**Background**

Hobby pilots and small survey firms want a large electric radio-controlled aeroplane with a fixed wing, flown by a live camera view, that also carries a mapping camera. They fly alone from mown grass and arrive by car. A specialist maker of large model aircraft will sell it through dealers at a middle price, 200 a year.

**Goals**

- Span 2,600 mm.
- Payload up to 0.95 kg, survey camera included.
- Take-off mass 6.0 kg with the 0.26 kg camera.
- 45 minutes at 18 m/s; stall below 15 m/s at full payload.
- At full payload, withstand a 4 g pull-out, a 3 g landing and full tail deflection at 25 m/s.
- A live forward view for the pilot.
- At least 90 mm between propeller and ground when rolling level.
- For transport, no piece longer than 1,700 mm. One person fits the wings with one hand tool and changes the battery with none.
- The motor can be made safe from outside, at least 500 mm from the propeller.
- A short circuit in the drive must leave the flight controls powered.

**Constraints**

- Drive: 22.2 V and 1,200 W.
- Battery: the pack dealers already stock, 10 Ah, 180 x 70 x 65 mm, 1.3 kg, XT60 plug.
- Survey camera: body 56 x 56 x 50 mm; lens 46 mm across and 24 mm long, looking down; 1/4-20 thread in one side.
- It stands in full sun at up to 40 °C. It doesn't fly in rain.
- The maker is a small model-aircraft workshop. It can't mould laminates, though it can buy stock laminate sections. The volume won't pay for hardened steel moulds.

---

**What the brief asks of the structure**

At full payload I expect 7.2 kg. A 4 g pull-out then needs 7.2 × 9.81 × 4 = 283 N of lift. Less the centre's share and the wings' own weight, each panel hands about 110 N to the fuselage, centred 509 mm from its root. A 3 g landing on the main wheels alone puts 7.2 × 9.81 × 3 / 2 = 106 N on each; the tail wheel sees up to 50 N. Full tail deflection at 25 m/s loads each tail panel with 18 N.

**Layout**

1. *Pulling propeller, pod and one boom.* A pusher would clear the forward view. But a 406 mm propeller behind the pod needs two booms at least 203 mm off centre, which is outboard of the wing roots at 116 mm, so the tail would hang on the removable wings. I accept that the pilot's camera looks through the propeller disc.

2. *Wing in two panels.* A one-piece wing breaks the 1,700 mm limit. Chord tapers from 260 to 185 mm, which gives 0.587 m² with the centre. At a lift coefficient of 1.2, stall is √(2 × 7.2 × 9.81 / (1.225 × 0.587 × 1.2)) = 12.8 m/s.

3. *V-tail, panels 35° above level.* A level tailplane at boom height would stand about 145 mm above the grass and need a separate fin. The V does both jobs with two panels and two servos. Its pitch volume is 0.070 m² × 0.91 m / (0.587 m² × 0.226 m) = 0.48. Its yaw volume is 0.034 m² × 0.91 m / (0.587 m² × 2.6 m) = 0.020, about the least that gliders fly with; at 30° it would be only 0.016. It is still low and needs flight testing. A steeper V would take more from pitch, and from about 38° the two ruddervators, both raised 25°, would touch at their roots.

4. *Two main wheels ahead of the balance point, and a steered tail wheel.* A nose leg would stand in the pilot's view. With the tail up, the thrust line is 45 + 272 = 317 mm above ground, so the propeller clears by 317 − 203 = 114 mm.

**Getting wing load through a pod full of battery**

5. *Two plywood side plates, 78 mm apart, are the backbone.* The 70 mm battery lies between them. Frames, trays and a 9 mm gear plate tab into or slide over them. The shells close round this skeleton.

6. *One carbon joiner, 25 x 22 x 800 mm.* With its sleeve it nearly fills the section: only 2 mm of wood is left above it in the root rib. At the side plate the moment is 110 N × (509 + 116 − 42) mm = 64 N m. Over 614 mm³ that is 104 MPa, low for carbon tube. An 8 mm pin 110 mm behind stops twist. Both sleeves run through both side plates, so the skeleton sets the incidence of both wings.

7. *Carbon caps, 10 x 1 mm, on a 3 mm plywood web.* Even if the full root moment of 56 N m reached the sleeve's end, where the caps are 29 mm apart, they would carry 56,000 / (29 × 10) = 193 MPa. A printed block hands the sleeve's load to web and caps.

8. *Foam cores under 0.45 mm ABS skins.* Slots 20 mm wide lighten the cores. I estimate that the skin over them buckles at 7 MPa, against 1.4 MPa from the pull-out and 5 MPa from the sun. That margin is thin, and it counts on clamped slot edges: hinged ones give only 3.6 × 2,200 × (0.45 / 20)² = 4 MPa. So the free spans must come down to about 14 mm, which gives 8 MPa hinged, or the skin must thicken. With cores cut right through at the joiner sleeve and the servo bay, the skin would span about 25 and 45 mm there, with no margin, and might ripple in the sun. So the front core reaches 8 mm over and under the sleeve and is bonded to it, which leaves at most 91 − 73 = 18 mm free ahead of the spar cap. The servo's pocket is open only below: 2 mm of foam or more stays above the servo frame, bonded to it, and backs the upper skin. No free span exceeds 20 mm. All this must be tested.

**Holding the tail 0.9 m behind the wing**

9. *Carbon boom, 25 x 23 x 700 mm, in a printed socket between two frames.* At the cross-screw hole a tail-wheel landing gives 50 N × 583 mm / 364 mm³ = 80 MPa. The screw also draws the slit socket shut.

10. *Printed tail mount with 6 mm carbon spars.* Each sees 18 N × 174 mm / 21 mm³ = 149 MPa at the stub. They sit only 18 mm deep in the mount, so this joint is a weak spot to load-test.

**Landing on grass**

11. *One leaf of 5 mm 7075-T6.* At the knee, 28 mm wide, 106 N × 193 mm / 117 mm³ = 175 MPa; at the bolt holes, 31 mm net, 106 N × 223 mm / 129 mm³ = 183 MPa, against about 500 MPa yield. Inside bend radius is 40 mm. The outer fibre stretches 5 / 85 = 5.9%, so the blank must be bent across its grain, with dressed edges, and the first of each lot checked for cracks.

**Moving the surfaces**

All five servos are alike, 0.6 N m stalled; I count on 0.2 N m continuously. Hinge moments assume a coefficient of 0.3 at 25 m/s.

| Surface | Needed | Continuous | Stalled |
|---|---|---|---|
| Aileron, arm 13, horn 17 mm | 0.16 N m | 0.26 | 0.78 |
| Ruddervator, arm 10, horn 12 mm | 0.06 N m | 0.24 | 0.72 |

Tail pushrods run inside the boom. Ball links take up the slant of the hinges.

**Power, cooling and the stop**

12. *A 380 rpm/V outrunner, rated for 60 A, drives a 16 x 10 inch propeller directly.* The drive's 1,200 W at 22.2 V take 54 A; a 320 rpm/V winding with a 45 A limit would allow only about 1,000 W. At 54 A the motor gives 54 × 60 / (2π × 380) = 1.36 N m before losses. The other winding would give 1.34 N m at its limit, so the motor needn't be larger. I estimate that losses leave 1.32 N m, which the propeller, standing, takes at 7,400 rpm. A full pack would drive more than 60 A through the fuses, so the autopilot holds the drive to 1,200 W. Static running is above the 1.1 N m continuous rating, so it is for take-off only. Static thrust is taken as 55 N, to be tested. The shaft runs in two 8 x 16 x 5 mm ball bearings.

13. *Separate fuses.* The 6, 5 and 12 V regulators branch off ahead of the motor's fuses. Motor current also passes an arming plug on the pod's left side, about 650 mm behind the propeller.

14. *Air* enters a slot 70 x 7 mm above the spinner and leaves by a belly opening 66 x 60 mm, through which the tail servos also come out.

15. *Survey camera on four gel mounts* of 1.7 N/mm. With 0.28 kg moving they give √(6,800 / 0.28) / 2π = 25 Hz, a fifth of the propeller's 125 Hz at full speed. At 0.95 kg they sag 1.4 mm.

**Making 200 a year without laminating**

- Shells, cowl and wing skins: ABS sheet drawn into hollow tools, then routed. The pod halves carry 1.5° of draft.
- Frames, plates, ribs and webs: laser-cut plywood, located by tabs, slots and steps.
- Hatch, canopy, fairings, wing tips, socket and tail mount: sintered PA12, with seats and keys built in and no tooling.
- Cores: routed foam; the groove for the joiner sleeve is cut from the front core's rear edge. Tail panels and control surfaces: routed cedar. Inside corners suit the cutter.
- Motor cross, camera plate, wing tongues and gear leaf: laser-cut aluminium. Axles, spacers and propeller adapter: turned.
- Bought: carbon and glass tubes, caps, hinges, links, wheels, motor, propeller, servos and electronics, except the power board, a four-layer FR4 board made to its own layout.

**Order of assembly and service**

1. Bond trays, frames and gear plate to the side plates, with the boom socket in its two frames. Fit the tail servos.
2. Build the tail on the boom, slide it home, feed in the rods and hinge the ruddervators.
3. Fit sleeves, boards and camera mounts. Lay the wing, servo and power leads while the skeleton is open.
4. Close the shells, with glass tape inside the seam. Fit the boom screw, tail links, radios and root fairings.
5. Fit pilot's camera, gear, controller, motor and cowl.
6. Build the wings, plug them on and drive one M4 screw into each. The servo plug mates as the wing slides home.
7. Fit camera and battery, balance, close the covers, then fit the propeller.

For a battery change the canopy lifts off its magnets first, then the hatch slides back. The tail comes off after the boom screw, two link screws and the steering lead.

**Check against the brief**

| Target | Verdict |
|---|---|
| Span 2,600 mm | Met: 2 × (116 + 1,184) = 2,600 mm |
| Payload 0.95 kg | To be tested on the gel mounts |
| Take-off mass 6.0 kg | Missed: about 6.5 kg estimated; formed sheet and solid wood cost mass. Question to the buyer: is 6.5 kg acceptable? The stall speed and loads here count the 6.5 kg |
| 45 min at 18 m/s | To be tested. 80% of 222 Wh allows 237 W, which needs a glide ratio near 10 if half of it becomes thrust power |
| Stall below 15 m/s | To be tested; 12.8 m/s worked out |
| 4 g, 3 g, tail at 25 m/s | To be tested, above all the wing skin and tail stubs; the other main sections have margin |
| Forward view | To be tested through the propeller disc |
| Propeller clearance 90 mm | Met: 114 mm unloaded, about 103 mm once the leaf gives 11 mm under 7.2 kg, less a little for the tyres |
| Pieces under 1,700 mm | Met: fuselage with tail about 1,495 mm |
| Wings with one tool, battery with none | Met: one 2.5 mm key; magnets and straps |
| Motor stop 500 mm from the propeller | Met: about 650 mm |
| Controls survive a drive short | To be tested; separately fused. But the pack's own protection would cut the controls too if it tripped first: its trip curve must be compared with the 60 A fuses', and faster fuses fitted if it wins |
| 22.2 V, 1,200 W drive | Met by rating: 1,200 / 22.2 = 54 A, from a motor rated for 60 A. The propeller's draw is to be tested, and the 60 A fuses and XT60 plugs must be checked for heat at that current |
| Stock battery and camera | Met: the 70 mm pack and the 56 mm camera go between plates 78 mm apart, the 46 mm lens through a 47 mm hole |
| 40 °C in full sun | To be tested: no free span of the wing skin exceeds 20 mm, but the margin is thin, 7 MPa against 1.4 + 5 = 6.4 MPa, and gone if the slot edges hinge, so spans or skin must change. How hot the motor, controller and battery get is still to be worked out |
| Middle price | Not costed: parts and working hours must be priced before release |

design.py (build123d, millimetres) builds the pieces and their assembly, and ends with product, the parts list, where each made piece names the folder of its shop programs. Its other words: bodies: what moves as one, the first standing still; joins: how the copies of a body hold; joints: a tree, each at 0 in the pose drawn; loops: pins that close a linkage; rolls: how it runs on the floor; cables: drawn only; order: each copy with the way it comes from, and how far; show: about six seconds of the product at work; along: threaded on before the wire is fixed; yearly: how many are made in a year; spec: the ratings, loads, sizes and flows of such a product; drives: what moves each axis; tools: tool points with their payload; balances: it walks, flies, swims or balances. Part 1 of 4:

FILE: design.py
"""Electric FPV aeroplane of 2,600 mm span: pod, boom, V-tail, tail-wheel gear.

Aircraft frame: x to the left wing tip, y aft from the spinner tip, z up from the datum, in which the pod's seam, the joiner and the boom lie.
"""

import functools
import math
from bisect import bisect
from itertools import accumulate

from build123d import *


# Stance
PITCH = 8.5  # nose up, on its three wheels
AXLE_Y, AXLE_Z, TRACK = 230, -272, 530
WHEEL_D, WHEEL_W, HUB_D, HUB_W, AXLE_D = 90, 30, 44, 22, 5
GLUE, PLAY, SEAM = 0.1, 0.2, 0.18  # bond line; play of tabs and printed seats; bond line between formed halves
M3_HOLE, M4_HOLE = 3.4, 4.5

# Pod: station, half width, keel, crown, fullness of the section
POD = [
    (58, 38, -44, 34, 2.1),
    (68, 52, -64, 47, 2.4),
    (85, 64, -81, 58, 2.8),
    (110, 73, -93, 68, 3.1),
    (150, 80, -101, 78, 3.3),
    (210, 85, -105, 85, 3.3),
    (300, 88, -107, 90, 3.3),
    (450, 88, -107, 94, 3.3),
    (560, 85, -104, 95, 3.2),
    (630, 76, -90, 88, 3),
    (700, 57, -64, 66, 2.7),
    (770, 34, -36, 37, 2.3),
    (830, 16, -16, 16, 2),
    (840, 13, -13, 13, 2),  # run-out of the mould
]
NOSE_Y, COWL_Y, POD_END = POD[0][0], 172, 822  # the shells end clear of the boom, which flexes
WALL, DRAFT = 1, 1.5
SHELL_GAP, CROWN_GAP = 0.12, 0.4  # bond lines of the frames: in the lower shell; under the upper one, which is bedded on thickened epoxy
INLET_W, INLET_H, INLET_Z, INLET_RISE = 70, 7, 38, 3  # the slot's ends curve up
HATCH_Y, CANOPY_Y, CANOPY_END, HATCH_HALF, HATCH_R, HATCH_GAP = 190, 332, 540, 68, 12, 0.5
MAGNET_X, HATCH_MAGNETS, CANOPY_MAGNETS, FINGER_NOTCH = 61, (318,), (348, 522), (24, 22)  # the notch's width and depth
TAPE_W, TAPE_T, FRONT_TAPE, REAR_TAPE = 20, 0.4, (180, 425), (570, 815)  # glass tape inside the pod's seam; from, to
LUG_Y, LUG_GAP, LUG_SLOPE = 162, 0.3, 6  # cowl screws

# Plywood skeleton; a frame's station is its front face
PLY, TAB, BAY_HALF = 3, 20, 39
SIDE_X = BAY_HALF + PLY
FIREWALL_Y, FIREWALL_T = COWL_Y, 6
FRONT_FRAME_Y, WING_FRAME_Y, REAR_FRAME_Y, BOOM_FRAME_Y, END_FRAME_Y = 300, 428, 552, 650, 720
SIDE_TOP, SIDE_STEPS = 24, (-99, -96, -93, -50)  # top edge; lower edge ahead of the front frame and behind each frame
FIREWALL_TABS, BOOM_ARM, BOOM_TAB = (-55, -5), 40, 28  # the side plates pass through the boom frame and end in the end frame
RAIL_Z, RAIL_X = 55, 55
BATTERY_Z, BATTERY_TABS, STOP_Z = -45, (262, 335, 408), -28
FLOOR_Z, FLOOR_Y, FLOOR_TABS = -85, 202, (214, 325, 395, 465, 530)
TRAY_L, TRAY_YS = 34, (449, 574)  # autopilot, satellite receiver
GEAR_PLATE = (48, 9)
BLIND_NUT, SERVO_NUT = (4, 15, 1.1, 6.4, 5.4), (2, 8, 0.6, 3.4, 2.6)  # thread, flange, sheet, barrel, its length

# Equipment
BATTERY, BATTERY_Y, STRAP_YS, STRAP_W, STRAP_T = (70, 180, 65), 246, (285, 378), 20, 1.2
LOOP_RISE = 18  # finger room under the battery's lifting loop
BOARD, BOARD_R, BOARD_Y, BOARD_HOLES, STANDOFF = (104, 56, 1.6), 3, 215, (47, 23), 8
WIRE_PADS_X, WIRE_PADS_Y = 32, (18, 6)  # arming loop out and back
SOCKET_AT, ESC_SOCKET_AT, HEADERS = (2, 12), (32, -16), {"autopilot": (-30, 23), "video": (-13, 23), "throttle": (-47.5, -7)}
XT60, XT60_REACH = (15.6, 8.2), 17  # from a board socket's pins to its mouth
ARMING_Y, ARMING_L, ARMING_FLANGE, ARMING_SCREWS = 695, 15, (32, 12, 2.5), 25  # on the left side, behind the wing
FPV_Y, FPV_DROP, FPV_CUBE, FPV_TILT = 218, 32, 19, 10  # under the nose, ahead of the gear; looks down a little
CAMERA, CAMERA_Y, LENS_D, LENS_L, CAMERA_SCREW_Z = (56, 56, 50), 496, 46, 24, 25
DAMPERS, DAMPER_D, DAMPER_WAIST, DAMPER_H, DAMPER_THREAD, CAMERA_PLATE_T = (29, 38), 12, 8, 15, 4, 1.5
OUTLET, OUTLET_Y = (66, 60), 618  # the tail servos are screwed in and come out through it
ESC, ESC_Z, TIE_W = (15, 30, 68), -50, 4.8  # on the firewall's front face, under the cowl
RADIO_Z, RADIO_Y, VIDEO_Y = 10, 510, 345  # at the side plates' top edges, under the canopy
RECEIVER, TELEMETRY, VIDEO = (12, 44, 26), (11, 53, 28), (9, 38, 28)
AERIALS = {"receiver": 40, "telemetry": 82, "video": 145}  # upright; the video aerial reaches through the belly, clear of the battery
AUTOPILOT, PAD_T = (56, 34, 14), 3

# Wing, from the root's leading edge
SPAN, ROOT_X, ROOT_Y, ROOT_Z, DIHEDRAL = 2600, 116, 372, -8.7, 0.5
PANEL = SPAN / 2 - ROOT_X
ROOT_CHORD, TIP_CHORD, SWEEP = 260, 185, 40
CAMBER, CAMBER_AT, THICKNESS = 0.03, 0.4, 0.13  # NACA 3413
SKIN, SKIN_GLUE = 0.45, 0.15
OUTSIDE, RIB_OUT = SKIN_GLUE + SKIN, -0.15
TIP_CAP, TIP_SPIGOT = 14, 6
TIP_X = PANEL - TIP_CAP
CORE_X = (3 * PLY + GLUE, TIP_X - TIP_SPIGOT - GLUE)
SPAR_AT, CAP_W, CAP_T, CAP_SINK, CORE_END = 0.36, 10, 1, 0.3, 0.92
JOINER_Y, JOINER_D, JOINER_BORE, JOINER_L, SLEEVE_D, SLEEVE_BORE = 450, 25, 22, 800, 26.4, 25.2
SLEEVE_L, BLOCK_L, BLOCK_AT, JOINER_PLAY = 288, 45, 0.215, 0.4
SLEEVE_LIP = 8  # the front core's reach over and under the sleeve, to back the skin
RETAINER_Y, PLUG_Y, PIN_Y, ROOT_FITTING_Z, PIN_D, PIN_L, PIN_SLEEVE_D = 410, 493, 560, -3, 8, 30, 9.4
RETAINER, RETAINER_HEAD, RETAINER_X, RETAINER_SEAT = (12, 6), (4, 18), 10, 12  # wing tongue; its screw inboard of the root and its seat below
WING_PLUG = (19, 8)
SLOT_W, STRINGER_W, LATTICE_W, ROUTER_R = 20, 6, 12, 6.5  # slots in the cores, and the foam between them along and across the span
FRONT_BAYS = [(21, 230, (1,)), (297, 512, (0, 1)), (512, 727, (0, 1)), (727, 942, (0, 1)), (942, 1158, (0, 1))]  # from, to, rows of slots counted from the spar
REAR_BAYS = [(15, 221, range(4)), (221, 427, range(4)), (427, 633, range(4)), (633, 745, (0, 1)), (805, 982, (0, 1)), (982, 1158, (0, 1))]
CHANNEL_W, CHANNEL_Z = 6, 9  # servo lead
AILERON_X, AILERON_AT, AILERON_HINGES, AILERON_RANGE = 640, 0.75, (690, 845, 985, 1120), (-12, 20)
BAY_X, BAY_AT, BAY, BAY_R, BAY_SCREWS, COVER_T = 775, 0.525, (48, 54), 6, (19.5, 22.5), 1
BAY_ROOF = 17  # top of the servo frame above the cover's outer face; foam lies over it
AILERON_HORN, HORN_T, HORN_TANG = 17, 2, (6, 20, -1.5)  # lever; tang from, to and top

# Hinges and linkages
HINGE_GAP, KNUCKLE_D, KNUCKLE_SEAT, SHANK_D, SHANK_HOLE, SHANK_L, BEVEL = 0.6, 3.6, 4, 2.5, 2.6, 12, 30
SPAR_GAP = 2.2  # rear spar to the hinge line
SERVO, SERVO_AXIS, SERVO_LUGS, LUG_T = (26, 30, 10), 7, 39, 2
ARM_X, ARM_T, ARM_HOLES = 2.5, 2, (10, 13)
BALL_D, BALL_SEAT, LINK_L = 4.8, 3, 16
TAIL_SERVO_AT, ROD_D, ROD_BORE, COUPLER_L = (5.1, 612, -8), 5, 3, 3

# Tail, along a panel from the apex of the V
TAIL_Y, TAIL_Z, TAIL_ANGLE, TAIL_SETTING, TAIL_PANEL = 1280, 1.5, 35, 1.5, 442
TAIL_ROOT, TAIL_TIP, TAIL_SWEEP, TAIL_THICKNESS, TAIL_EDGE = 140, 95, 120, 0.09, 0.6
STUB_X, RUDDERVATOR_X, RUDDERVATOR_AT, RUDDERVATOR_HINGES, RUDDERVATOR_RANGE = 34, 16, 0.7, (60, 225, 390), (-25, 25)
TAIL_PINS = ((6, 80, 62), (3, 40, 88))  # diameter, length, distance aft of the apex
TAIL_PIN_X, TAIL_HORN, HORN_PEGS = 16, 12, (8, 17)
BOOM_D, BOOM_BORE, BOOM_L = 25, 23, 700
BOOM_END = BOOM_FRAME_Y + BOOM_L
SOCKET_D, SOCKET_L, MOUNT_D, MOUNT_Y = 29, 110, 29, 1284
BOOM_SCREW_Y, BOOM_HOLE, SOCKET_KEY, SOCKET_SLIT = 746, 3.1, (8, 19, 44), (1.5, 30)  # cross screw; keys' width, reach and length; slit
BOOM_NOTCH, MOUNT_KEY_L = (4, 18), 8  # in the boom's end: the mount's key and the steering servo's lead
SWIVEL_Y, FIN_Z, FIN_T, FIN_FOOT, FIN_WINDOW, SWIVEL_RANGE = 1300, -58, 11, (-8, 60), 28, (-45, 30)  # the linkage stops it a little inside this range, at -41, where the link's eye meets the servo; steering uses 25 each way
STEER_Y, TILLER, STEER_ROD_L, FORK_FLAT = 42, 16, 25, 0.3  # steering servo behind the swivel; lever on the fork
WIRE_D, WIRE_R, TRAIL, FORK_X, TAIL_WHEEL_D, TAIL_WHEEL_W = 3, 6, 18, 20, 40, 12
COLLAR_T, INSERT = 5, (3, 4, 4)  # wheel collars; heat-set insert's thread, outside and length

# Main gear: one leaf, raked forward
LEAF_T, LEAF_ANGLE, LEAF_RAKE, LEAF_Z = 5, 42, 13, -109
LEAF_R = 40  # inside, at knees and ankles: wide for 7075-T6, which is bent cold across its grain
LEAF_W = (40, 28, 18)  # under the pod, at the knee, at the axle
LEAF_FOOT_X, LEAF_ANKLE = 246, 25  # outer face of the foot; its corner above the axle, which leaves a flat seat for the axle and its nut
LEAF_BOLTS = (26, 9)

# Propeller 16 x 10 inch: radius, chord, thickness, blade angle
PROP_D, PROP_Y, PROP_HUB_D, PROP_HUB_T, PROP_POSE = 406, 37, 26, 14, 4
BLADE = [(7, 16, 10, 15), (31, 19, 7, 30), (56, 27, 5, 34), (80, 29, 4.4, 27), (105, 27, 3.7, 21), (129, 23, 3, 17), (154, 18, 2.4, 15), (178, 12, 1.7, 13), (PROP_D / 2, 4, 0.8, 11)]
SPINNER_D, SPINNER_L, SPINNER_WALL, BACKPLATE_T, SPINNER_SCREW_Y = 63, 53, 1, 3, 6
MOTOR_D, MOTOR_L, MOTOR_BOLTS, BELL_BOLTS, SHAFT_D = 50, 55, 30, 20, 8
ADAPTER_D, ADAPTER_T, STUD_L, STUD_THREAD, WASHER = 30, 12, 31, 15, (22, 3)
CROSS_T, CROSS_BOLTS, SPACER_D = 3, 50, 12
ADAPTER_Y = PROP_Y + PROP_HUB_T + BACKPLATE_T + ADAPTER_T
MOTOR_Y = ADAPTER_Y + MOTOR_L
SPACER_L = FIREWALL_Y - MOTOR_Y - CROSS_T

sin = lambda a: math.sin(math.radians(a))
cos = lambda a: math.cos(math.radians(a))
tan = lambda a: math.tan(math.radians(a))
LOW, HIGH = (Align.CENTER, Align.CENTER, Align.MIN), (Align.CENTER, Align.CENTER, Align.MAX)

DATUM = WHEEL_D / 2 + AXLE_Y * sin(PITCH) - AXLE_Z * cos(PITCH)
AIR = Pos(0, 0, DATUM) * Rot(-PITCH, 0, 0)
WING = Pos(ROOT_X, ROOT_Y, ROOT_Z) * Rot(0, -DIHEDRAL, 0)
TAIL = Pos(0, TAIL_Y, TAIL_Z) * Rot(TAIL_SETTING, 0, 0) * Rot(0, -TAIL_ANGLE, 0)
LEAF_DROP = (LEAF_Z - AXLE_Z) / cos(LEAF_RAKE)
LEAF = Pos(0, AXLE_Y + LEAF_DROP * sin(LEAF_RAKE), LEAF_Z) * Rot(-LEAF_RAKE, 0, 0)
ALONG_X = Rot(0, 90, 0)  # turns z onto x
FLIP = Rot(180, 0, 0)


def across(y, x=0, z=0):
    """The plane across the aircraft at station y; its normal points forward."""
    return Plane((x, y, z), x_dir=(1, 0, 0), z_dir=(0, -1, 0))


def pod_row(y):
    """The pod's row at any station, on curves that never overshoot the given ones."""
    rates = [[(v - u) / (b[0] - a[0]) for u, v in zip(a, b)] for a, b in zip(POD, POD[1:])]
    slopes = [rates[0], *([2 * p * q / (p + q) if p * q > 0 else 0 for p, q in zip(a, b)] for a, b in zip(rates, rates[1:])), rates[-1]]
    k = min(max(bisect([row[0] for row in POD], y) - 1, 0), len(POD) - 2)
    h = POD[k + 1][0] - POD[k][0]
    t = (y - POD[k][0]) / h
    return [(1 + 2 * t) * (1 - t) ** 2 * a + t * (1 - t) ** 2 * h * p + t * t * (3 - 2 * t) * b + t * t * (t - 1) * h * q
            for a, b, p, q in zip(POD[k], POD[k + 1], slopes[k], slopes[k + 1])][1:]


def pod_size(y, inset=0.0):
    """Half width, keel, crown and fullness, inset square to the skin."""
    row, behind = pod_row(y), pod_row(y + 0.1)
    return [*(row[i] + way * inset * math.hypot(1, (behind[i] - row[i]) / 0.1) for i, way in enumerate((-1, 1, -1))), row[3]]


def pod_arch(y, side, inset=0.0):
    """The upper (1) or lower (-1) half of the pod's section, from +x to -x."""
    half, keel, crown, n = pod_size(y, inset)
    high = crown if side > 0 else keel
    lean = tan(DRAFT) * abs(high)
    turns = [k * 180 / 400 for k in range(401)]
    rise = [abs(sin(t)) ** (2 / n) if 0 < t < 180 else 0 for t in turns]
    fine = [Vector((half - lean * r) * math.copysign(abs(cos(t)) ** (2 / n), cos(t)), y, high * r) for t, r in zip(turns, rise)]
    run = [0, *accumulate((b - a).length for a, b in zip(fine, fine[1:]))]
    spots = [(bisect(run, s := run[-1] * k / 12) - 1, s) for k in range(1, 12)]
    points = [fine[0], *(fine[i] + (fine[i + 1] - fine[i]) * ((s - run[i]) / (run[i + 1] - run[i])) for i, s in spots), fine[-1]]
    ways = [Vector(-lean, 0, way * high).normalized() * (run[-1] / 12) for way in (1, -1)]
    return Edge.make_spline(points, ways, parameters=list(range(13)), scale=False)


def pod_section(y, inset=0.0, side=0, skirt=0.0):
    """The whole section, or one half with a skirt that runs past the seam."""
    if not side:
        return Wire([pod_arch(y, 1, inset), pod_arch(y, -1, inset)])
    arch = pod_arch(y, side, inset)
    a, b, down = arch @ 0, arch @ 1, Vector(0, 0, -side * skirt)
    return Wire([arch, *Wire.make_polygon([b, b + down, a + down, a] if skirt else [b, a], close=False).edges()])


@functools.cache
def pod_body(inset=0.0, side=0, skirt=0.0):
    """The pod behind the cowl, a little longer than the shells."""
    first, last = COWL_Y - 10, POD[-1][0]
    return Solid.make_loft([pod_section(first + (last - first) * k / 20, inset, side, skirt) for k in range(21)])


@functools.cache
def cowl_body(inset=0.0):
    """The nose; the room inside runs out at the back."""
    first, last = NOSE_Y + inset, COWL_Y + 2 * inset
    return Solid.make_loft([pod_section(first + (last - first) * (k / 11) ** 1.5, inset) for k in range(12)])


def half_thickness(u):
    """NACA four-digit thickness at chord fraction u, for a section as thick as it is long."""
    return 5 * (0.2969 * math.sqrt(u) - 0.126 * u - 0.3516 * u ** 2 + 0.2843 * u ** 3 - 0.1036 * u ** 4)


def wing_chord(x):
    return ROOT_CHORD + (TIP_CHORD - ROOT_CHORD) * x / PANEL


def wing_point(x, u, side, out=0.0):
    """A point of the core's upper (1) or lower (-1) face or its camber line (0), moved out square to the face."""
    def on(u):
        camber = CAMBER * (1 - ((u - CAMBER_AT) / (CAMBER_AT if u < CAMBER_AT else 1 - CAMBER_AT)) ** 2)
        return Vector(x, SWEEP * x / PANEL + u * wing_chord(x), (camber + side * THICKNESS * half_thickness(u)) * wing_chord(x))
    way = (on(u + 1e-6) - on(u)).normalized()
    return on(u) + (Vector(0, -way.Z, way.Y) * side if u else Vector(0, -1, 0)) * out


def tail_chord(x):
    return TAIL_ROOT + (TAIL_TIP - TAIL_ROOT) * x / TAIL_PANEL


def tail_point(x, u, side, out=0.0):
    """The same for a tail panel, whose trailing edge keeps a land."""
    return Vector(x, TAIL_SWEEP * x / TAIL_PANEL + u * tail_chord(x), side * (TAIL_THICKNESS * half_thickness(u) * tail_chord(x) + TAIL_EDGE * u + out))


def face_points(point, x, side, u0=0.0, u1=1.0, out=0.0, count=16):
    """Points along one face of an airfoil, closer together toward the nose."""
    return [point(x, (math.sqrt(u0) + (math.sqrt(u1) - math.sqrt(u0)) * k / count) ** 2, side, out) for k in range(count + 1)]


def closed(*runs):
    """A face bounded by runs of points (curves) and single points, joined by straight lines."""
    runs = [run if isinstance(run, list) else [run] for run in runs]
    edges = [Edge.make_spline(run, parameters=list(range(len(run)))) for run in runs if len(run) > 1]
    edges += [Edge.make_line(a[-1], b[0]) for a, b in zip(runs, runs[1:] + runs[:1]) if (a[-1] - b[0]).length > 1e-6]
    return Face(Wire(edges))


def airfoil(point, x, u0=0.0, u1=1.0, out=0.0):
    """The section at x between two chord fractions."""
    return closed(face_points(point, x, 1, u0, u1, out), face_points(point, x, -1, u0, u1, out)[::-1])


def spanwise(profile, xs):
    """A straight-tapered body through a profile at two span stations."""
    return Solid.make_loft([profile(x).outer_wire() for x in xs], ruled=True)


def hinge_place(point, at, x):
    """On the hinge line at span station x: x along the line, y aft, z up."""
    way = (point(1, at, 0) - point(0, at, 0)).normalized()
    return Plane(point(x, at, 0), x_dir=way, z_dir=way.cross(Vector(0, 1, 0))).location


def seen_in(plane, shape):
    """A face or point that lies in a plane, in that plane's own x and y."""
    local = plane.to_local_coords(shape)
    return (local.X, local.Y) if isinstance(local, Vector) else local


def windows(*boxes, r=6, mode=Mode.SUBTRACT):
    """Round-cornered rectangles (x0, x1, y0, y1) in the current sketch."""
    for x0, x1, y0, y1 in boxes:
        with Locations(((x0 + x1) / 2, (y0 + y1) / 2)):
            if r:
                RectangleRounded(abs(x1 - x0), abs(y1 - y0), r, mode=mode)
            else:
                Rectangle(abs(x1 - x0), abs(y1 - y0), mode=mode)


def holes(d, *spots):
    with Locations(*spots):
        Circle(d / 2, mode=Mode.SUBTRACT)


def around(x, y, w, h):
    return (x - w / 2, x + w / 2, y - h / 2, y + h / 2)


def corners(x, y, centre=(0, 0)):
    return [(centre[0] + i * x, centre[1] + j * y) for i in (1, -1) for j in (1, -1)]


def drilled(d, depth):
    """The room of a blind hole with the drill's point, from z = 0 down."""
    with BuildPart() as hole:
        with BuildSketch(Plane.XZ):
            Polygon((0, 5), (d / 2, 5), (d / 2, -depth), (0, -depth - d / 2 / tan(59)), align=None)
        revolve(axis=Axis.Z)
    return hole.part


def left_to_right(place, about="x"):
    """The place on the right side, for a mirrored piece (x) or one that is symmetric about its own x, y or z = 0."""
    p = Plane(place)
    origin, x_dir, z_dir = (Vector(-v.X, v.Y, v.Z) for v in (p.origin, p.x_dir, p.z_dir))
    return Plane(origin, x_dir=-x_dir if about == "x" else x_dir, z_dir=-z_dir if about == "z" else z_dir).location


def both(*places, about="x"):
    """The left places, then their twins on the right."""
    return [*places, *(left_to_right(p, about) for p in places)]


def mirrored(part):
    with BuildPart() as twin:
        add(part.mirror(Plane.YZ))
    return twin.part


# ---------------------------------------------------------------- pod shells and covers

NOTCHES = [  # in the seam: sides, from, to, bottom, top
    ("wing lead", (1, -1), PLUG_Y - 12, PLUG_Y + 12, -10, 4),
    ("joiner sleeve", (1, -1), *around(JOINER_Y, 0, SLEEVE_D + 1.6, SLEEVE_D + 0.8)),
    ("pin sleeve", (1, -1), *around(PIN_Y, ROOT_FITTING_Z, PIN_SLEEVE_D + 1.6, PIN_SLEEVE_D + 0.8)),
    ("key to the tail link", (1, -1), TAIL_SERVO_AT[1] - 5, TAIL_SERVO_AT[1] + 5, -2, 6),
    ("arming plug", (1,), *around(ARMING_Y, 0, XT60[0] + 4, XT60[1] + 3)),
]
TOP_OPENINGS = [("hatch", (-HATCH_HALF, HATCH_HALF, HATCH_Y, CANOPY_END), HATCH_R)]
BELLY_R = 3.5
BELLY_OPENINGS = [
    ("gear plate", around(0, LEAF.position.Y + 1, 2 * SIDE_X + 4, GEAR_PLATE[0] + 5), BELLY_R),
    ("FPV camera", around(0, FPV_Y, 29, 28), BELLY_R),
    ("lens", around(0, CAMERA_Y, LENS_D + 12, LENS_D + 12), 20),
    ("cooling outlet", around(0, OUTLET_Y, *OUTLET), 12),
]
CAMERA_PLATE = Pos(0, CAMERA_Y, FLOOR_Z + DAMPER_H) * Rot(0, 0, 90)  # its flange on the right
CAMERA_SCREW = CAMERA_PLATE * Pos(0, CAMERA[1] / 2 + CAMERA_PLATE_T, CAMERA_SCREW_Z) * Rot(-90, 0, 0)
BELLY_HOLES = [  # place outside the shell, with z outward, and diameter: key to the camera screw, key to the boom screw, video aerial
    (CAMERA_SCREW * Pos(0, 0, 60), 14),
    (Pos(0, BOOM_SCREW_Y, -52) * FLIP, 8),
    (Pos(-SIDE_X - VIDEO[0] / 2, VIDEO_Y, -110) * FLIP, 8),
]
BELLY_HOLE_DEPTH = 16


def pod_shell(side, openings, drills=()):
    with BuildPart() as shell:
        add(pod_body(0, side, 3))
        add(pod_body(WALL, side, 4), mode=Mode.SUBTRACT)
        with Locations((0, COWL_Y + PLAY, side * SEAM / 2)):
            Box(300, POD_END - COWL_Y - PLAY, 200, align=(Align.CENTER, Align.MIN, Align.MIN if side > 0 else Align.MAX), mode=Mode.INTERSECT)
        with BuildSketch(Plane.XY.offset(side * 40)):
            for _, box, r in openings:
                windows(box, r=r, mode=Mode.ADD)
        extrude(amount=side * 100, mode=Mode.SUBTRACT)
        for hand in (1, -1):
            with BuildSketch(Plane.YZ):
                windows(*[box for _, hands, *box in NOTCHES if hand in hands], r=0, mode=Mode.ADD)
            extrude(amount=hand * ROOT_X, mode=Mode.SUBTRACT)
        for place, d in drills:
            with Locations(place):
                Cylinder(d / 2, BELLY_HOLE_DEPTH, align=HIGH, mode=Mode.SUBTRACT)
    return shell.part


def make_upper_shell():
    return pod_shell(1, TOP_OPENINGS)


def make_lower_shell():
    return pod_shell(-1, BELLY_OPENINGS, BELLY_HOLES)


def make_seam_tape(y0, y1):
    """Laid wet along the lower shell's rim, half its width standing up; the upper shell closes over it. Between the two lengths the root fairing laps the seam from outside."""
    openings = [(a, b, -top, top) for _, _, a, b, _, top in NOTCHES if y0 < a < y1]
    with BuildPart() as tape:
        add(pod_body(WALL + SHELL_GAP))
        with Locations((0, y0, 0)):
            Box(ROOT_X, y1 - y0, TAPE_W, align=(Align.MIN, Align.MIN, Align.CENTER), mode=Mode.INTERSECT)
        add(pod_body(WALL + SHELL_GAP + TAPE_T), mode=Mode.SUBTRACT)
        if openings:
            with BuildSketch(Plane.YZ):
                windows(*openings, r=0, mode=Mode.ADD)
            extrude(amount=ROOT_X, mode=Mode.SUBTRACT)
    return tape.part


def lug_places():
    """On each cowl lug's outer face, z outward: both sides, top and bottom."""
    half, keel, crown, _ = pod_size(LUG_Y, WALL + LUG_GAP)
    return [Pos(0, LUG_Y, 0) * Rot(0, turn, 0) * Pos(0, 0, round(reach, 1)) for turn, reach in ((90, half), (-90, half), (0, crown), (180, -keel))]


LUGS, LUG_PEG = lug_places(), (8, 5, -8)  # the peg's width, height and centre
COWL_SCREWS = [lug * Rot(LUG_SLOPE, 0, 0) * Pos(0, 0, WALL + LUG_GAP + SEAM) for lug in LUGS]
COWL_HOLE, SHAFT_OPENING = 3.2, MOTOR_D + 4


def cooling_inlet():
    end = (INLET_W - INLET_H) / 2
    with BuildSketch() as inlet:
        with BuildLine() as middle:
            ThreePointArc((-end, INLET_Z + INLET_RISE), (0, INLET_Z), (end, INLET_Z + INLET_RISE))
        SlotArc(middle.edge(), INLET_H)
    return inlet.sketch


def make_cowl():
    with BuildPart() as cowl:
        add(cowl_body())
        add(cowl_body(WALL), mode=Mode.SUBTRACT)
        with BuildSketch(across(NOSE_Y - 1)):
            Circle(SHAFT_OPENING / 2)
            add(cooling_inlet())
        extrude(amount=-45, mode=Mode.SUBTRACT)
        with Locations(*COWL_SCREWS):
            Cylinder(COWL_HOLE / 2, 8, mode=Mode.SUBTRACT)
    return cowl.part


def make_cowl_lug():
    back = FIREWALL_Y - LUG_Y
    with BuildPart() as lug:
        with BuildSketch(Plane.YZ):
            Polygon((-5, -11), (back, -11), (back, back * tan(LUG_SLOPE)), (-5, -5 * tan(LUG_SLOPE)), align=None)
        extrude(amount=5, both=True)
        chamfer(lug.edges().filter_by(Axis.X).group_by(Axis.Y)[0], 1)  # lead-in for the cowl
        with Locations((0, back, LUG_PEG[2])):
            Box(LUG_PEG[0], FIREWALL_T, LUG_PEG[1], align=(Align.CENTER, Align.MIN, Align.CENTER))
        with Locations(Rot(LUG_SLOPE, 0, 0)):
            Hole(2.3 / 2, 9.5)
    return lug.part


def hatch_cover(y0, y1, magnets):
    """The crown of the pod between two stations, with a skirt that stands on the rails."""
    def plan(inset):
        with BuildSketch(Plane.XY.offset(RAIL_Z + PLY - (inset > HATCH_GAP))) as outline:
            windows((inset - HATCH_HALF, HATCH_HALF - inset, HATCH_Y + inset, CANOPY_END - inset), r=HATCH_R - inset, mode=Mode.ADD)
            windows((-100, 100, y0 + inset - HATCH_GAP / 2, y1 - inset + HATCH_GAP / 2), r=0, mode=Mode.INTERSECT)
        return outline.sketch
    feet = [(s * MAGNET_X, y, RAIL_Z + PLY) for s in (1, -1) for y in magnets]
    with BuildPart() as room:
        extrude(plan(HATCH_GAP + WALL), 60, dir=(0, 0, 1))
        with Locations(*feet):
            Box(12, 10, 100, mode=Mode.SUBTRACT)
        add(pod_body(WALL, 1, 4), mode=Mode.INTERSECT)
    with BuildPart() as cover:
        extrude(plan(HATCH_GAP), 60, dir=(0, 0, 1))
        add(pod_body(0, 1, 3), mode=Mode.INTERSECT)
        add(room.part, mode=Mode.SUBTRACT)
        with Locations(*feet):
            Cylinder((6 + PLAY) / 2, 3 + GLUE, align=LOW, mode=Mode.SUBTRACT)
    return cover.part


TONGUE = 6


def make_battery_hatch():
    under = pod_size(HATCH_Y - TONGUE, WALL)[2] - 0.6
    with BuildPart() as hatch:
        add(hatch_cover(HATCH_Y - 1, CANOPY_Y, HATCH_MAGNETS))
        with BuildSketch(Plane.YZ):  # tongue under the shell
            Polygon((HATCH_Y + WALL, under), (HATCH_Y - TONGUE + 1, under), (HATCH_Y - TONGUE, under - 1), (HATCH_Y - TONGUE, under - 2), (HATCH_Y + WALL, under - 4), align=None)
        extrude(amount=12, both=True)
    return hatch.part


def make_canopy():
    with BuildPart() as canopy:
        add(hatch_cover(CANOPY_Y, CANOPY_END + 1, CANOPY_MAGNETS))
        with BuildSketch(Plane((0, CANOPY_END, RAIL_Z))):  # a finger hooks under it and lifts it off its magnets
            SlotOverall(2 * FINGER_NOTCH[1], FINGER_NOTCH[0], rotation=90)
        extrude(amount=60, mode=Mode.SUBTRACT)
    return canopy.part


WING_TONGUE = Pos(ROOT_X, RETAINER_Y, ROOT_FITTING_Z)
WING_SCREW = WING_TONGUE * Pos(-RETAINER_X, 0, -RETAINER_SEAT) * FLIP
JOINER, WING_PIN, WING_SOCKET = (Pos(ROOT_X, y, z) * ALONG_X for y, z in ((JOINER_Y, 0), (PIN_Y, ROOT_FITTING_Z), (PLUG_Y, ROOT_FITTING_Z)))


def make_left_root_fairing():
    deep = -55
    with BuildPart() as room:
        add(spanwise(lambda x: airfoil(wing_point, x, 0.004, 0.9, OUTSIDE - 1.2), (deep - 1, -2)).moved(WING))
        with Locations(JOINER):
            Box(60, SLEEVE_D + 3, -3 * deep, mode=Mode.SUBTRACT)
        with Locations(WING_PIN):
            Box(60, PIN_SLEEVE_D + 3, -3 * deep, mode=Mode.SUBTRACT)
        with Locations(WING_TONGUE * Pos(0, 0, RETAINER[1])):
            Box(4 * RETAINER_X, RETAINER[0] + 4, 30, align=HIGH, mode=Mode.SUBTRACT)
        with Locations(WING_SOCKET):
            Box(WING_PLUG[1] + 3, WING_PLUG[0] + 3, 20, mode=Mode.SUBTRACT)
    with BuildPart() as fairing:
        add(spanwise(lambda x: airfoil(wing_point, x, out=OUTSIDE), (deep, 0)).moved(WING))
        add(room.part, mode=Mode.SUBTRACT)
        add(pod_body(-1.5 * GLUE), mode=Mode.SUBTRACT)
        for depth, spare in ((RETAINER_X + RETAINER[0] / 2 + 1, PLAY), (1, 1.2)):  # the tongue's pocket and its lead-in
            with Locations(WING_TONGUE):
                Box(2 * depth, RETAINER[0] + spare, RETAINER[1] + spare, mode=Mode.SUBTRACT)
        with Locations(WING_SCREW):  # the wing screw, sunk in the underside
            Cylinder(9 / 2, 10, align=LOW, mode=Mode.SUBTRACT)
            Cylinder((4 + PLAY) / 2, RETAINER_SEAT + RETAINER[1], align=HIGH, mode=Mode.SUBTRACT)
        for place, d in ((JOINER, SLEEVE_D), (WING_PIN, PIN_SLEEVE_D)):  # the two sleeves set the wing's incidence
            with Locations(place):
                Cylinder((d + PLAY) / 2, -3 * deep, mode=Mode.SUBTRACT)
        with Locations(WING_PIN):
            Cone(PIN_SLEEVE_D / 2, PIN_SLEEVE_D / 2 + 2, 2, mode=Mode.SUBTRACT)  # lead-in
        with Locations(WING_SOCKET):
            Box(WING_PLUG[1] + PLAY, WING_PLUG[0] + PLAY, 30, mode=Mode.SUBTRACT)
    return fairing.part


def make_right_root_fairing():
    return mirrored(make_left_root_fairing())


# ---------------------------------------------------------------- plywood skeleton; flat pieces lie about z = 0

def frame_outline(y, thick=PLY):
    """The shell's inside at the frame's narrower face."""
    y = min((y, y + thick), key=lambda at: sum(map(abs, pod_size(at)[:3])))
    upper, lower = pod_arch(y, 1, WALL + CROWN_GAP), pod_arch(y, -1, WALL + SHELL_GAP)
    return seen_in(across(y), Face(Wire([upper, Edge.make_line(upper @ 1, lower @ 1), lower, Edge.make_line(lower @ 0, upper @ 0)])))


def side_slots(zs, length, wider=0.0):
    windows(*[around(s * (BAY_HALF + (PLY + wider) / 2), z, PLY + PLAY + wider, length + PLAY) for s in (1, -1) for z in zs], r=0)


def tape_reliefs(y):
    """Flats on the frame at station y, past which the seam tape rises with the lower shell."""
    half, _, crown, n = pod_size(y + PLY * (y > JOINER_Y), WALL + CROWN_GAP + TAPE_T)
    flat = (half - tan(DRAFT) * TAPE_W / 2) * (1 - (TAPE_W / 2 / crown) ** n) ** (1 / n)
    windows(*[(s * flat, s * ROOT_X, -crown, crown) for s in (1, -1)], r=0)


def socket_seat():
    """Hole for the boom socket, with the ways for its keys."""
    holes(SOCKET_D + PLAY, (0, 0))
    windows(around(0, 0, SOCKET_KEY[0] + GLUE, 2 * SOCKET_KEY[1] + PLAY), r=0)


SIDE_BAYS = [(s * 50, s * 72, z0, z1) for s in (1, -1) for z0, z1 in ((-62, -12), (-4, 46))]
MOTOR_POSTS = corners(CROSS_BOLTS / 2, CROSS_BOLTS / 2)


def make_firewall():
    with BuildPart() as firewall:
        with BuildSketch():
            add(frame_outline(FIREWALL_Y, FIREWALL_T))
            side_slots(FIREWALL_TABS, TAB, 1.2)  # room for a glue fillet
            holes(BLIND_NUT[3] + GLUE, *MOTOR_POSTS)
            holes(34, (0, 0))
            windows((-46, 46, 35, 60), (-31, 31, -82, ESC_Z - ESC[1] / 2), (50, 66, -56, 30), (-66, -50, -56, 30), r=7)  # cooling air, leads
            windows((-7, 7, ESC_Z + ESC[1] / 2, -28), r=3)  # the controller's tie
            for lug in LUGS:
                peg = (lug * Pos(0, 0, LUG_PEG[2])).position
                w, h = LUG_PEG[:2] if abs(peg.X) < 1 else LUG_PEG[1::-1]
                windows(around(peg.X, peg.Z, w + PLAY, h + PLAY), r=0)
        extrude(amount=FIREWALL_T / 2, both=True)
    return firewall.part


def open_frame(y, keel):
    """A U that slides over the side plates and carries the hatch rails."""
    with BuildPart() as frame:
        with BuildSketch():
            add(frame_outline(y))
            windows((-SIDE_X - GLUE, SIDE_X + GLUE, keel - GLUE, 100), (-100, 100, RAIL_Z, 100), r=0)
            windows(*SIDE_BAYS)
            if y < WING_FRAME_Y:
                tape_reliefs(y)
        extrude(amount=PLY / 2, both=True)
    return frame.part


def make_front_frame():
    return open_frame(FRONT_FRAME_Y, SIDE_STEPS[1])


def make_wing_frame():
    return open_frame(WING_FRAME_Y, SIDE_STEPS[2])


def make_rear_frame():
    with BuildPart() as frame:
        with BuildSketch():
            add(frame_outline(REAR_FRAME_Y))
            windows((-SIDE_X - GLUE, SIDE_X + GLUE, SIDE_STEPS[3] - GLUE, SIDE_TOP + GLUE), r=0)
            windows(*SIDE_BAYS)
            windows((-42, 42, 32, 80), (-42, 42, -90, -58), r=10)
        extrude(amount=PLY / 2, both=True)
    return frame.part


def make_boom_frame():
    with BuildPart() as frame:
        with BuildSketch():
            add(frame_outline(BOOM_FRAME_Y))
            side_slots((0,), BOOM_ARM)
            socket_seat()
            tape_reliefs(BOOM_FRAME_Y)
            windows((-38, 38, 34, 68), (-38, 38, -68, -34), r=14)
            windows(*[(s * 47, s * 60, -44, -20) for s in (1, -1)], r=5)  # the arming loop
        extrude(amount=PLY / 2, both=True)
    return frame.part


def make_end_frame():
    with BuildPart() as frame:
        with BuildSketch():
            add(frame_outline(END_FRAME_Y))
            side_slots((0,), BOOM_TAB)
            socket_seat()
            tape_reliefs(END_FRAME_Y)
        extrude(amount=PLY / 2, both=True)
    return frame.part


TAIL_SERVO = Pos(TAIL_SERVO_AT[0] + BALL_SEAT + ARM_T + ARM_X, *TAIL_SERVO_AT[1:]) * Rot(0, 180, 0)
SERVO_HOLES = [(-SERVO[0] / 2, SERVO[1] / 2 - SERVO_AXIS + s * SERVO_LUGS / 2) for s in (-1, 1)]
SERVO_RAIL_W, SERVO_RAIL_Z = 8.6, TAIL_SERVO_AT[2] + LUG_T / 2 + PLY / 2
SERVO_RAIL_YS = [TAIL_SERVO_AT[1] + y for _, y in SERVO_HOLES]
STOP_Y = BATTERY_Y - PLY / 2


def make_side_plate():
    """x is the station, y the height."""
    gear = lambda y, z: seen_in(Plane.YZ, (LEAF * Pos(0, y, z)).position)
    front, shoulder, top = FIREWALL_Y + FIREWALL_T, GEAR_PLATE[0] / 2 - 3, GEAR_PLATE[1]
    with BuildPart() as plate:
        with BuildSketch():
            Polygon((front, -94), gear(-GEAR_PLATE[0] / 2, top), gear(-TAB / 2, top), gear(-TAB / 2, 0.5), gear(TAB / 2, 0.5), gear(TAB / 2, top), gear(shoulder, top),
                    (gear(shoulder, top)[0] + 1, SIDE_STEPS[0]),
                    *[(y, z) for k, y in enumerate((FRONT_FRAME_Y, WING_FRAME_Y, REAR_FRAME_Y)) for z in SIDE_STEPS[k:k + 2]],
                    (BOOM_FRAME_Y, -32), (BOOM_FRAME_Y, SIDE_TOP), (front, SIDE_TOP), align=None)
            windows(*[around(front, z, 2 * FIREWALL_T, TAB) for z in FIREWALL_TABS], around(BOARD_Y, SIDE_TOP, TAB, 2 * PLY),
                    (BOOM_FRAME_Y - PLY, END_FRAME_Y, -BOOM_ARM / 2, BOOM_ARM / 2), around(END_FRAME_Y, 0, 2 * PLY, BOOM_TAB), r=0, mode=Mode.ADD)
            windows(*[around(y, BATTERY_Z - PLY / 2, TAB + PLAY, PLY + PLAY) for y in BATTERY_TABS],
                    *[around(y, FLOOR_Z - PLY / 2, TAB + PLAY, PLY + PLAY) for y in FLOOR_TABS],
                    *[around(y, SERVO_RAIL_Z, SERVO_RAIL_W + PLAY, PLY + PLAY) for y in SERVO_RAIL_YS],
                    *[around(y, SIDE_TOP, TAB + PLAY, 2 * PLY) for y in TRAY_YS],
                    around(STOP_Y, STOP_Z, PLY + PLAY, TAB + PLAY), r=0)
            holes(SLEEVE_D + PLAY, (JOINER_Y, 0))
            holes(PIN_SLEEVE_D + PLAY, (PIN_Y, ROOT_FITTING_Z))
            holes(SERVO_NUT[3] + GLUE, *[(ARMING_Y + s * ARMING_SCREWS / 2, 0) for s in (1, -1)])
            windows(around(ARMING_Y, 0, XT60[0] + PLAY, XT60[1] + PLAY), r=0)
            windows((188, 237, -44, 14), (254, 294, -36, 14), (309, 380, -36, -4), (390, 424, -36, 14), (438, 468, -76, -28), (476, 544, -76, -4), (594, 630, -0.5, 12),
                    *[(y0, y1, -78, -56) for y0, y1 in ((188, 237), (245, 294), (309, 362), (370, 422))], (572, 588, -30, 12))
        extrude(amount=PLY / 2, both=True)
    return plate.part


def tray_outline(y0, y1, tabs):
    windows((-BAY_HALF, BAY_HALF, y0, y1), *[around(0, y, 2 * SIDE_X, TAB) for y in tabs], r=0, mode=Mode.ADD)


def make_battery_tray():
    with BuildPart() as tray:
        with BuildSketch():
            tray_outline(BATTERY_Y, BATTERY_Y + BATTERY[1], BATTERY_TABS)
            windows(*[around(s * BAY_HALF, y, 2 * (BAY_HALF - BATTERY[0] / 2 + PLAY), STRAP_W + 2) for s in (1, -1) for y in STRAP_YS], r=0)
            windows(*[(-24, 24, y0, y1) for y0, y1 in ((254, 274), (298, 366), (391, 417))])
        extrude(amount=PLY / 2, both=True)
    return tray.part


def make_cross_tray(length):
    with BuildPart() as tray:
        with BuildSketch():
            tray_outline(-length / 2, length / 2, (0,))
            windows(*[around(s * 17, 0, 22, length - 18) for s in (1, -1)], r=5)
        extrude(amount=PLY / 2, both=True)
    return tray.part


def make_battery_stop():
    return make_cross_tray(2 * (STOP_Z - BATTERY_Z))


def make_avionics_tray():
    return make_cross_tray(TRAY_L)


DAMPER_SPOTS = corners(*DAMPERS, (0, CAMERA_Y))


def make_floor():
    with BuildPart() as floor:
        with BuildSketch():
            tray_outline(FLOOR_Y, REAR_FRAME_Y - 2, FLOOR_TABS)
            holes(M3_HOLE, *DAMPER_SPOTS)
            holes(LENS_D + 12, (0, CAMERA_Y))
            holes(8, (0, FPV_Y))
            windows((-30, 30, 238, 316), (-30, 30, 330, 386), (-30, 30, 400, 446))
        extrude(amount=PLY / 2, both=True)
    return floor.part


def make_power_tray():
    with BuildPart() as tray:
        with BuildSketch():
            RectangleRounded(BOARD[0] + 2, BOARD[1] + 2, 4)
            side_slots((0,), TAB)
            holes(M3_HOLE, *corners(*BOARD_HOLES))
            windows((-34, WIRE_PADS_X + 3.5, -23, 23), r=3)
        extrude(amount=PLY / 2, both=True)
    return tray.part


def make_servo_rail():
    with BuildPart() as rail:
        with BuildSketch():
            Rectangle(2 * SIDE_X, SERVO_RAIL_W)
            holes(SERVO_NUT[3] + GLUE, *[(s * (TAIL_SERVO.position.X + SERVO[0] / 2), 0) for s in (1, -1)])
        extrude(amount=PLY / 2, both=True)
    return rail.part


def make_hatch_rail():
    def edge(y):
        half, _, crown, n = pod_size(y, WALL + SHELL_GAP)
        rise = (RAIL_Z + PLY) / crown
        return Vector((half - tan(DRAFT) * crown * rise) * (1 - rise ** n) ** (1 / n), y)
    front = FIREWALL_Y + FIREWALL_T
    with BuildPart() as rail:
        with BuildSketch():
            add(closed([edge(front + (REAR_FRAME_Y - front) * k / 12) for k in range(13)], Vector(RAIL_X, REAR_FRAME_Y), Vector(RAIL_X, front)))
            holes(6 + GLUE, *[(MAGNET_X, y) for y in HATCH_MAGNETS + CANOPY_MAGNETS])
        extrude(amount=PLY / 2, both=True)
    return rail.part


def make_gear_plate():
    with BuildPart() as plate:
        with BuildSketch():
            Rectangle(2 * SIDE_X, GEAR_PLATE[0])
            windows(*[around(s * SIDE_X, 0, 2 * PLY + PLAY, TAB + PLAY) for s in (1, -1)], r=0)
            holes(BLIND_NUT[3] + GLUE, *corners(*LEAF_BOLTS))
        extrude(amount=GEAR_PLATE[1] / 2, both=True)
    return plate.part


def make_boom_socket():
    """The boom's end bears on z = 0; z points forward, y up. Keyed in the end frame; the cross screw clocks the boom and draws the slit mouth shut on it."""
    bore, (wide, reach, length), (slit, slit_l) = (BOOM_D + PLAY) / 2, SOCKET_KEY, SOCKET_SLIT
    with BuildPart() as socket:
        with BuildSketch(Plane.XY.offset(-SOCKET_L)):
            Rectangle(wide, 2 * reach)
            Circle(bore + 1, mode=Mode.SUBTRACT)
        extrude(amount=length)
        with BuildSketch(Plane.XZ):
            Polygon((11, 0), (11, 3), (18, 3), (18, 0), (SOCKET_D / 2, 0), (SOCKET_D / 2, 0.5 - SOCKET_L), (SOCKET_D / 2 - 0.5, -SOCKET_L),
                    (bore + 0.5, -SOCKET_L), (bore, 0.5 - SOCKET_L), (bore, 0), align=None)
        revolve(axis=Axis.Z)
        with Locations((0, 0, -SOCKET_L)):
            Box(2 * SOCKET_D, slit, 2 * slit_l, mode=Mode.SUBTRACT)
        with Locations(Pos(0, reach, BOOM_FRAME_Y - BOOM_SCREW_Y) * Rot(-90, 0, 0)):
            CounterBoreHole(BOOM_HOLE / 2, INSERT[1] / 2, INSERT[2], 2 * reach)
    return socket.part


# ---------------------------------------------------------------- wing

def skin_face(x, side, out):
    """From the seam at the nose to the square trailing edge."""
    run = face_points(wing_point, x, side, out=out)
    return [run[0] + Vector(0, 0, side * SEAM / 2), *run[1:-1], Vector(x, wing_point(x, 1, 0).Y, side * (out - GLUE + SEAM / 2))]


def skin_profile(x, side):
    return closed(skin_face(x, side, OUTSIDE), skin_face(x, side, SKIN_GLUE)[::-1])


def ahead_of_hinge(x, gap):
    return (x, wing_point(x, AILERON_AT, 0).Y - gap)


BAY_CENTRE = wing_point(BAY_X, BAY_AT, -1, OUTSIDE)
BAY_PLACE = Plane(BAY_CENTRE, x_dir=(1, 0, 0), z_dir=wing_point(BAY_X, BAY_AT, -1) - BAY_CENTRE).location
BAY_OPENING, BAY_OPENING_R = around(BAY_X, BAY_CENTRE.Y, BAY[0] + 0.6, BAY[1] + 0.6), BAY_R + 0.3
FRAME_SEAT = around(BAY_X, BAY_CENTRE.Y, BAY[0] + 2 * GLUE, BAY[1] + 2 * GLUE)
WING_SERVO = BAY_PLACE * Pos(11, SERVO_AXIS - SERVO[1] / 2, COVER_T + 1 + SERVO[2] / 2)
AILERON_CUT = [(AILERON_X - 1, ROOT_CHORD), ahead_of_hinge(AILERON_X - 1, HINGE_GAP), ahead_of_hinge(PANEL, HINGE_GAP), (PANEL, ROOT_CHORD)]


def wing_skin(side):
    with BuildPart() as skin:
        loft([skin_profile(x, side) for x in (1.5 * GLUE, TIP_X - 1.5 * GLUE)], ruled=True)
        with BuildSketch():
            Polygon(*AILERON_CUT, align=None)
            if side < 0:
                windows(BAY_OPENING, r=BAY_OPENING_R, mode=Mode.ADD)
        extrude(amount=40, both=True, mode=Mode.SUBTRACT)
    return skin.part


def make_left_upper_skin():
    return wing_skin(1)


def make_left_lower_skin():
    return wing_skin(-1)


def make_right_upper_skin():
    return mirrored(wing_skin(1))


def make_right_lower_skin():
    return mirrored(wing_skin(-1))


def cap_seat(x, side):
    """The middle of a spar cap's inner face."""
    return wing_point(x, SPAR_AT, side) - Vector(0, 0, side * (CAP_SINK + CAP_T))


def core_profile(x, way, far, out=0.0):
    """The section ahead of (-1) or behind (1) the spar, as far as chord fraction far, with rebates for the caps."""
    near = SPAR_AT + way * (CAP_W / 2 + PLAY) / wing_chord(x)
    upper, lower = (face_points(wing_point, x, side, far, near, out) for side in (1, -1))
    web = wing_point(x, SPAR_AT, 0).Y + way * (PLY / 2 + GLUE)
    top, bottom = (cap_seat(x, side).Z - side * GLUE for side in (1, -1))
    return closed(upper, Vector(x, upper[-1].Y, top), Vector(x, web, top), Vector(x, web, bottom), Vector(x, lower[-1].Y, bottom), lower[::-1])


def core_slots(bays, way):
    """Narrow slots along the spar, ahead of it (-1) or behind (1), so that the skin spans no more than SLOT_W."""
    sweep = math.degrees(math.atan2(wing_point(PANEL, SPAR_AT, 0).Y - wing_point(0, SPAR_AT, 0).Y, PANEL))
    with BuildSketch() as slots:
        for a, b, rows in bays:
            middle = wing_point((a + b) / 2, SPAR_AT, 0)
            with Locations(*[(middle.X, middle.Y + way * (CAP_W / 2 - SLOT_W / 2 + (row + 1) * (SLOT_W + STRINGER_W))) for row in rows]):
                SlotOverall(b - a - LATTICE_W, SLOT_W, rotation=sweep)
    return slots.sketch


BLOCK_X, SLEEVE_FRONT = (SLEEVE_L - BLOCK_L, SLEEVE_L), JOINER_Y - ROOT_Y - SLEEVE_D / 2 + SLEEVE_LIP
SLEEVE_NOTCH = [(-10, 24), (20, 24), (20, SLEEVE_FRONT), (BLOCK_X[0] - 7, SLEEVE_FRONT), (BLOCK_X[0] - 7, 51), (BLOCK_X[1] + 1, 51), (BLOCK_X[1] + 1, 120), (-10, 120)]
CORE_CUT = [(AILERON_X - 1, ROOT_CHORD), *(ahead_of_hinge(x, SPAR_GAP + PLY + GLUE) for x in (AILERON_X - 1, PANEL)), (PANEL, ROOT_CHORD)]
CHANNEL_Y = PLUG_Y - ROOT_Y
AILERON_PLACES = [hinge_place(wing_point, AILERON_AT, x) for x in AILERON_HINGES]
FORWARD, AFT = Rot(90, 0, 0), Rot(-90, 0, 0)  # turn z onto -y and onto y


def core_openings(way):
    """The slots of the front (-1) or rear (1) core, and its cut-out with the router's radius in the corners."""
    with BuildSketch() as sketch:
        Polygon(*(CORE_CUT if way > 0 else SLEEVE_NOTCH), align=None)
        fillet(sketch.vertices(), ROUTER_R)
        add(core_slots(REAR_BAYS if way > 0 else FRONT_BAYS, way))
    return sketch.sketch


def servo_pocket():
    """The room of the servo frame in the rear core, open below; the foam above it backs the upper skin."""
    with BuildPart() as pocket:
        with BuildSketch():
            windows(FRAME_SEAT, r=BAY_R + GLUE, mode=Mode.ADD)
        extrude(amount=40, both=True)
        with Locations(BAY_PLACE * Pos(0, 0, BAY_ROOF + GLUE)):
            Box(2 * BAY[0], 2 * BAY[1], 60, align=LOW, mode=Mode.SUBTRACT)
    return pocket.part


def make_left_front_core():
    with BuildPart() as core:
        loft([core_profile(x, -1, 0) for x in CORE_X], ruled=True)
        extrude(core_openings(-1), 40, both=True, mode=Mode.SUBTRACT)
        with Locations(WING.inverse() * JOINER):  # groove for the sleeve, as far as the block
            Cylinder((SLEEVE_D + PLAY) / 2, 2 * BLOCK_X[0], mode=Mode.SUBTRACT)
    return core.part


def make_left_rear_core():
    with BuildPart() as core:
        loft([core_profile(x, 1, CORE_END) for x in CORE_X], ruled=True)
        extrude(core_openings(1), 40, both=True, mode=Mode.SUBTRACT)
        add(servo_pocket(), mode=Mode.SUBTRACT)
        with Locations((0, CHANNEL_Y, CHANNEL_Z)):
            Box(BAY_X, CHANNEL_W, 30, align=(Align.MIN, Align.CENTER, Align.MAX), mode=Mode.SUBTRACT)
        with Locations(*[place * AFT for place in AILERON_PLACES]):
            add(drilled(SHANK_HOLE, SHANK_L + 1), mode=Mode.SUBTRACT)
    return core.part


def make_right_front_core():
    return mirrored(make_left_front_core())


def make_right_rear_core():
    return mirrored(make_left_rear_core())


WEB_PLANE = Plane(hinge_place(wing_point, SPAR_AT, CORE_X[0]) * FORWARD)
REAR_SPAR_PLANE = Plane(AILERON_PLACES[0] * Pos(0, -SPAR_GAP - PLY / 2, 0) * FORWARD)
CAP_L = round(CORE_X[1] - CORE_X[0]) - 1
CAP_PLACES = [Plane((a + b) / 2 + Vector(0, 0, side * CAP_T / 2), x_dir=b - a, z_dir=(b - a).cross(Vector(0, 1, 0))).location
              for side in (1, -1) for a, b in [[cap_seat(x, side) for x in CORE_X]]]


def make_spar_web():
    ends = (CORE_X[0] + GLUE, CORE_X[1] - GLUE)
    with BuildPart() as web:
        with BuildSketch():
            Polygon(*[seen_in(WEB_PLANE, cap_seat(x, side) - Vector(0, 0, side * GLUE)) for x, side in zip(ends + ends[::-1], (-1, -1, 1, 1))], align=None)
        extrude(amount=PLY / 2, both=True)
    return web.part


def make_rear_spar():
    ends = (AILERON_X + ROUTER_R, CORE_X[1] - GLUE)
    with BuildPart() as spar:
        with BuildSketch():
            Polygon(*[seen_in(REAR_SPAR_PLANE, wing_point(x, AILERON_AT - SPAR_GAP / wing_chord(x), side, RIB_OUT)) for x, side in zip(ends + ends[::-1], (-1, -1, 1, 1))], align=None)
            holes(SHANK_HOLE, *[seen_in(REAR_SPAR_PLANE, place.position) for place in AILERON_PLACES])
        extrude(amount=PLY / 2, both=True)
    return spar.part


def on_rib(place, x):
    """Where a fitting's axis passes the rib at span station x."""
    return seen_in(Plane.YZ, (WING.inverse() * place * Pos(0, 0, x)).position)


def make_root_rib():
    """Three are laminated in each root."""
    x = 3 * PLY
    with BuildPart() as rib:
        with BuildSketch():
            add(seen_in(Plane.YZ.offset(x), airfoil(wing_point, x, 0, CORE_END, RIB_OUT)))
            holes(SLEEVE_D + PLAY, on_rib(JOINER, x / 2))
            holes(PIN_D + PLAY, on_rib(WING_PIN, x / 2))
            windows(around(*on_rib(WING_TONGUE * ALONG_X, x / 2), RETAINER[0] + PLAY, RETAINER[1] + PLAY), r=0)
            windows(around(*on_rib(WING_SOCKET, x / 2), WING_PLUG[0] + PLAY, WING_PLUG[1] + PLAY), r=0)
            windows((138, 176, 0, 12), r=5)
        extrude(amount=PLY / 2, both=True)
    return rib.part


def make_left_sleeve_block():
    """Hands the joiner's load to the spar: it rings the sleeve's end, lies against the web and reaches under both caps."""
    with BuildPart() as block:
        loft([core_profile(x, -1, BLOCK_AT, -PLAY) for x in BLOCK_X], ruled=True)
        with Locations(WING.inverse() * JOINER):
            Cylinder((SLEEVE_D + PLAY) / 2, JOINER_L, mode=Mode.SUBTRACT)
    return block.part


def make_right_sleeve_block():
    return mirrored(make_left_sleeve_block())


def wing_tongue_outline():
    head_l, head_w = RETAINER_HEAD
    with BuildSketch() as outline:
        with Locations((-RETAINER_X, 0)):
            Circle(RETAINER[0] / 2)
        windows((-RETAINER_X, 3 * PLY + GLUE, -RETAINER[0] / 2, RETAINER[0] / 2), r=0, mode=Mode.ADD)
        windows(around(3 * PLY + GLUE + head_l / 2, 0, head_l, head_w), r=0, mode=Mode.ADD)
    return outline.sketch


def make_wing_tongue():
    """Its head lies behind the root ribs; one M4 screw from below holds it in the root fairing."""
    with BuildPart() as tongue:
        extrude(wing_tongue_outline(), RETAINER[1] / 2, both=True)
        with Locations((-RETAINER_X, 0, 0)):
            Hole(4 / 2)
    return tongue.part


def make_sleeve_plug():
    """Closes the sleeve and centres the joiner."""
    with BuildPart() as plug:
        with BuildSketch():
            Circle((SLEEVE_BORE - GLUE) / 2)
        extrude(amount=PLY / 2, both=True)
    return plug.part


def make_left_wing_tip():
    def slimmed(x, share):
        def point(x, u, side, out):
            middle = wing_point(x, u, 0)
            return middle + (wing_point(x, u, side) - middle) * share + wing_point(x, u, side, out) - wing_point(x, u, side)
        return airfoil(point, x, 0, 1, OUTSIDE)
    with BuildPart() as tip:
        loft([slimmed(TIP_X, 1), slimmed(TIP_X + 0.6 * TIP_CAP, 0.9), slimmed(PANEL, 0.5)])
        add(spanwise(lambda x: airfoil(wing_point, x, 0.01, 0.72, -PLAY), (TIP_X - TIP_SPIGOT, TIP_X + 1)))
        add(spanwise(lambda x: airfoil(wing_point, x, 0.03, 0.7, -2), (TIP_X - TIP_SPIGOT - 1, TIP_X + 0.6 * TIP_CAP)), mode=Mode.SUBTRACT)
    return tip.part


def make_right_wing_tip():
    return mirrored(make_left_wing_tip())


def flap_start(point, x, at, side, out):
    """The chord fraction at which a control surface's nose bevel meets its face."""
    nose, end = point(x, at, 0), point(x, 1, 0)
    return at + abs(point(x, at, side, out).Z - nose.Z) * tan(BEVEL) * (1 - at) / (end.Y - nose.Y)


def flap_runs(point, x, at, out):
    """A control surface's upper and lower face, each from its nose on the hinge line over the bevel to the trailing edge."""
    runs = [face_points(point, x, side, flap_start(point, x, at, side, out), 1, out, 6) for side in (1, -1)]
    return [[point(x, at, 0), *run[:-1], Vector(x, point(x, 1, 0).Y, run[-1].Z)] for run in runs]


def flap_profile(point, x, at, out):
    upper, lower = flap_runs(point, x, at, out)
    return closed(upper[0], upper[1:], lower[:0:-1])


def hinge_seats(places, turn):
    """Glue hole and knuckle recess of each hinge point in the current part."""
    with Locations(*[place * turn for place in places]):
        add(drilled(SHANK_HOLE, SHANK_L + 1), mode=Mode.SUBTRACT)
        add(drilled(KNUCKLE_SEAT, KNUCKLE_D / 2), mode=Mode.SUBTRACT)


AILERON_ENDS = (AILERON_X, TIP_X - 1)
HORN_X = (WING_SERVO * Pos(ARM_X + ARM_T / 2, 0, 0)).position.X
HORN_PLACE = hinge_place(wing_point, AILERON_AT, HORN_X)
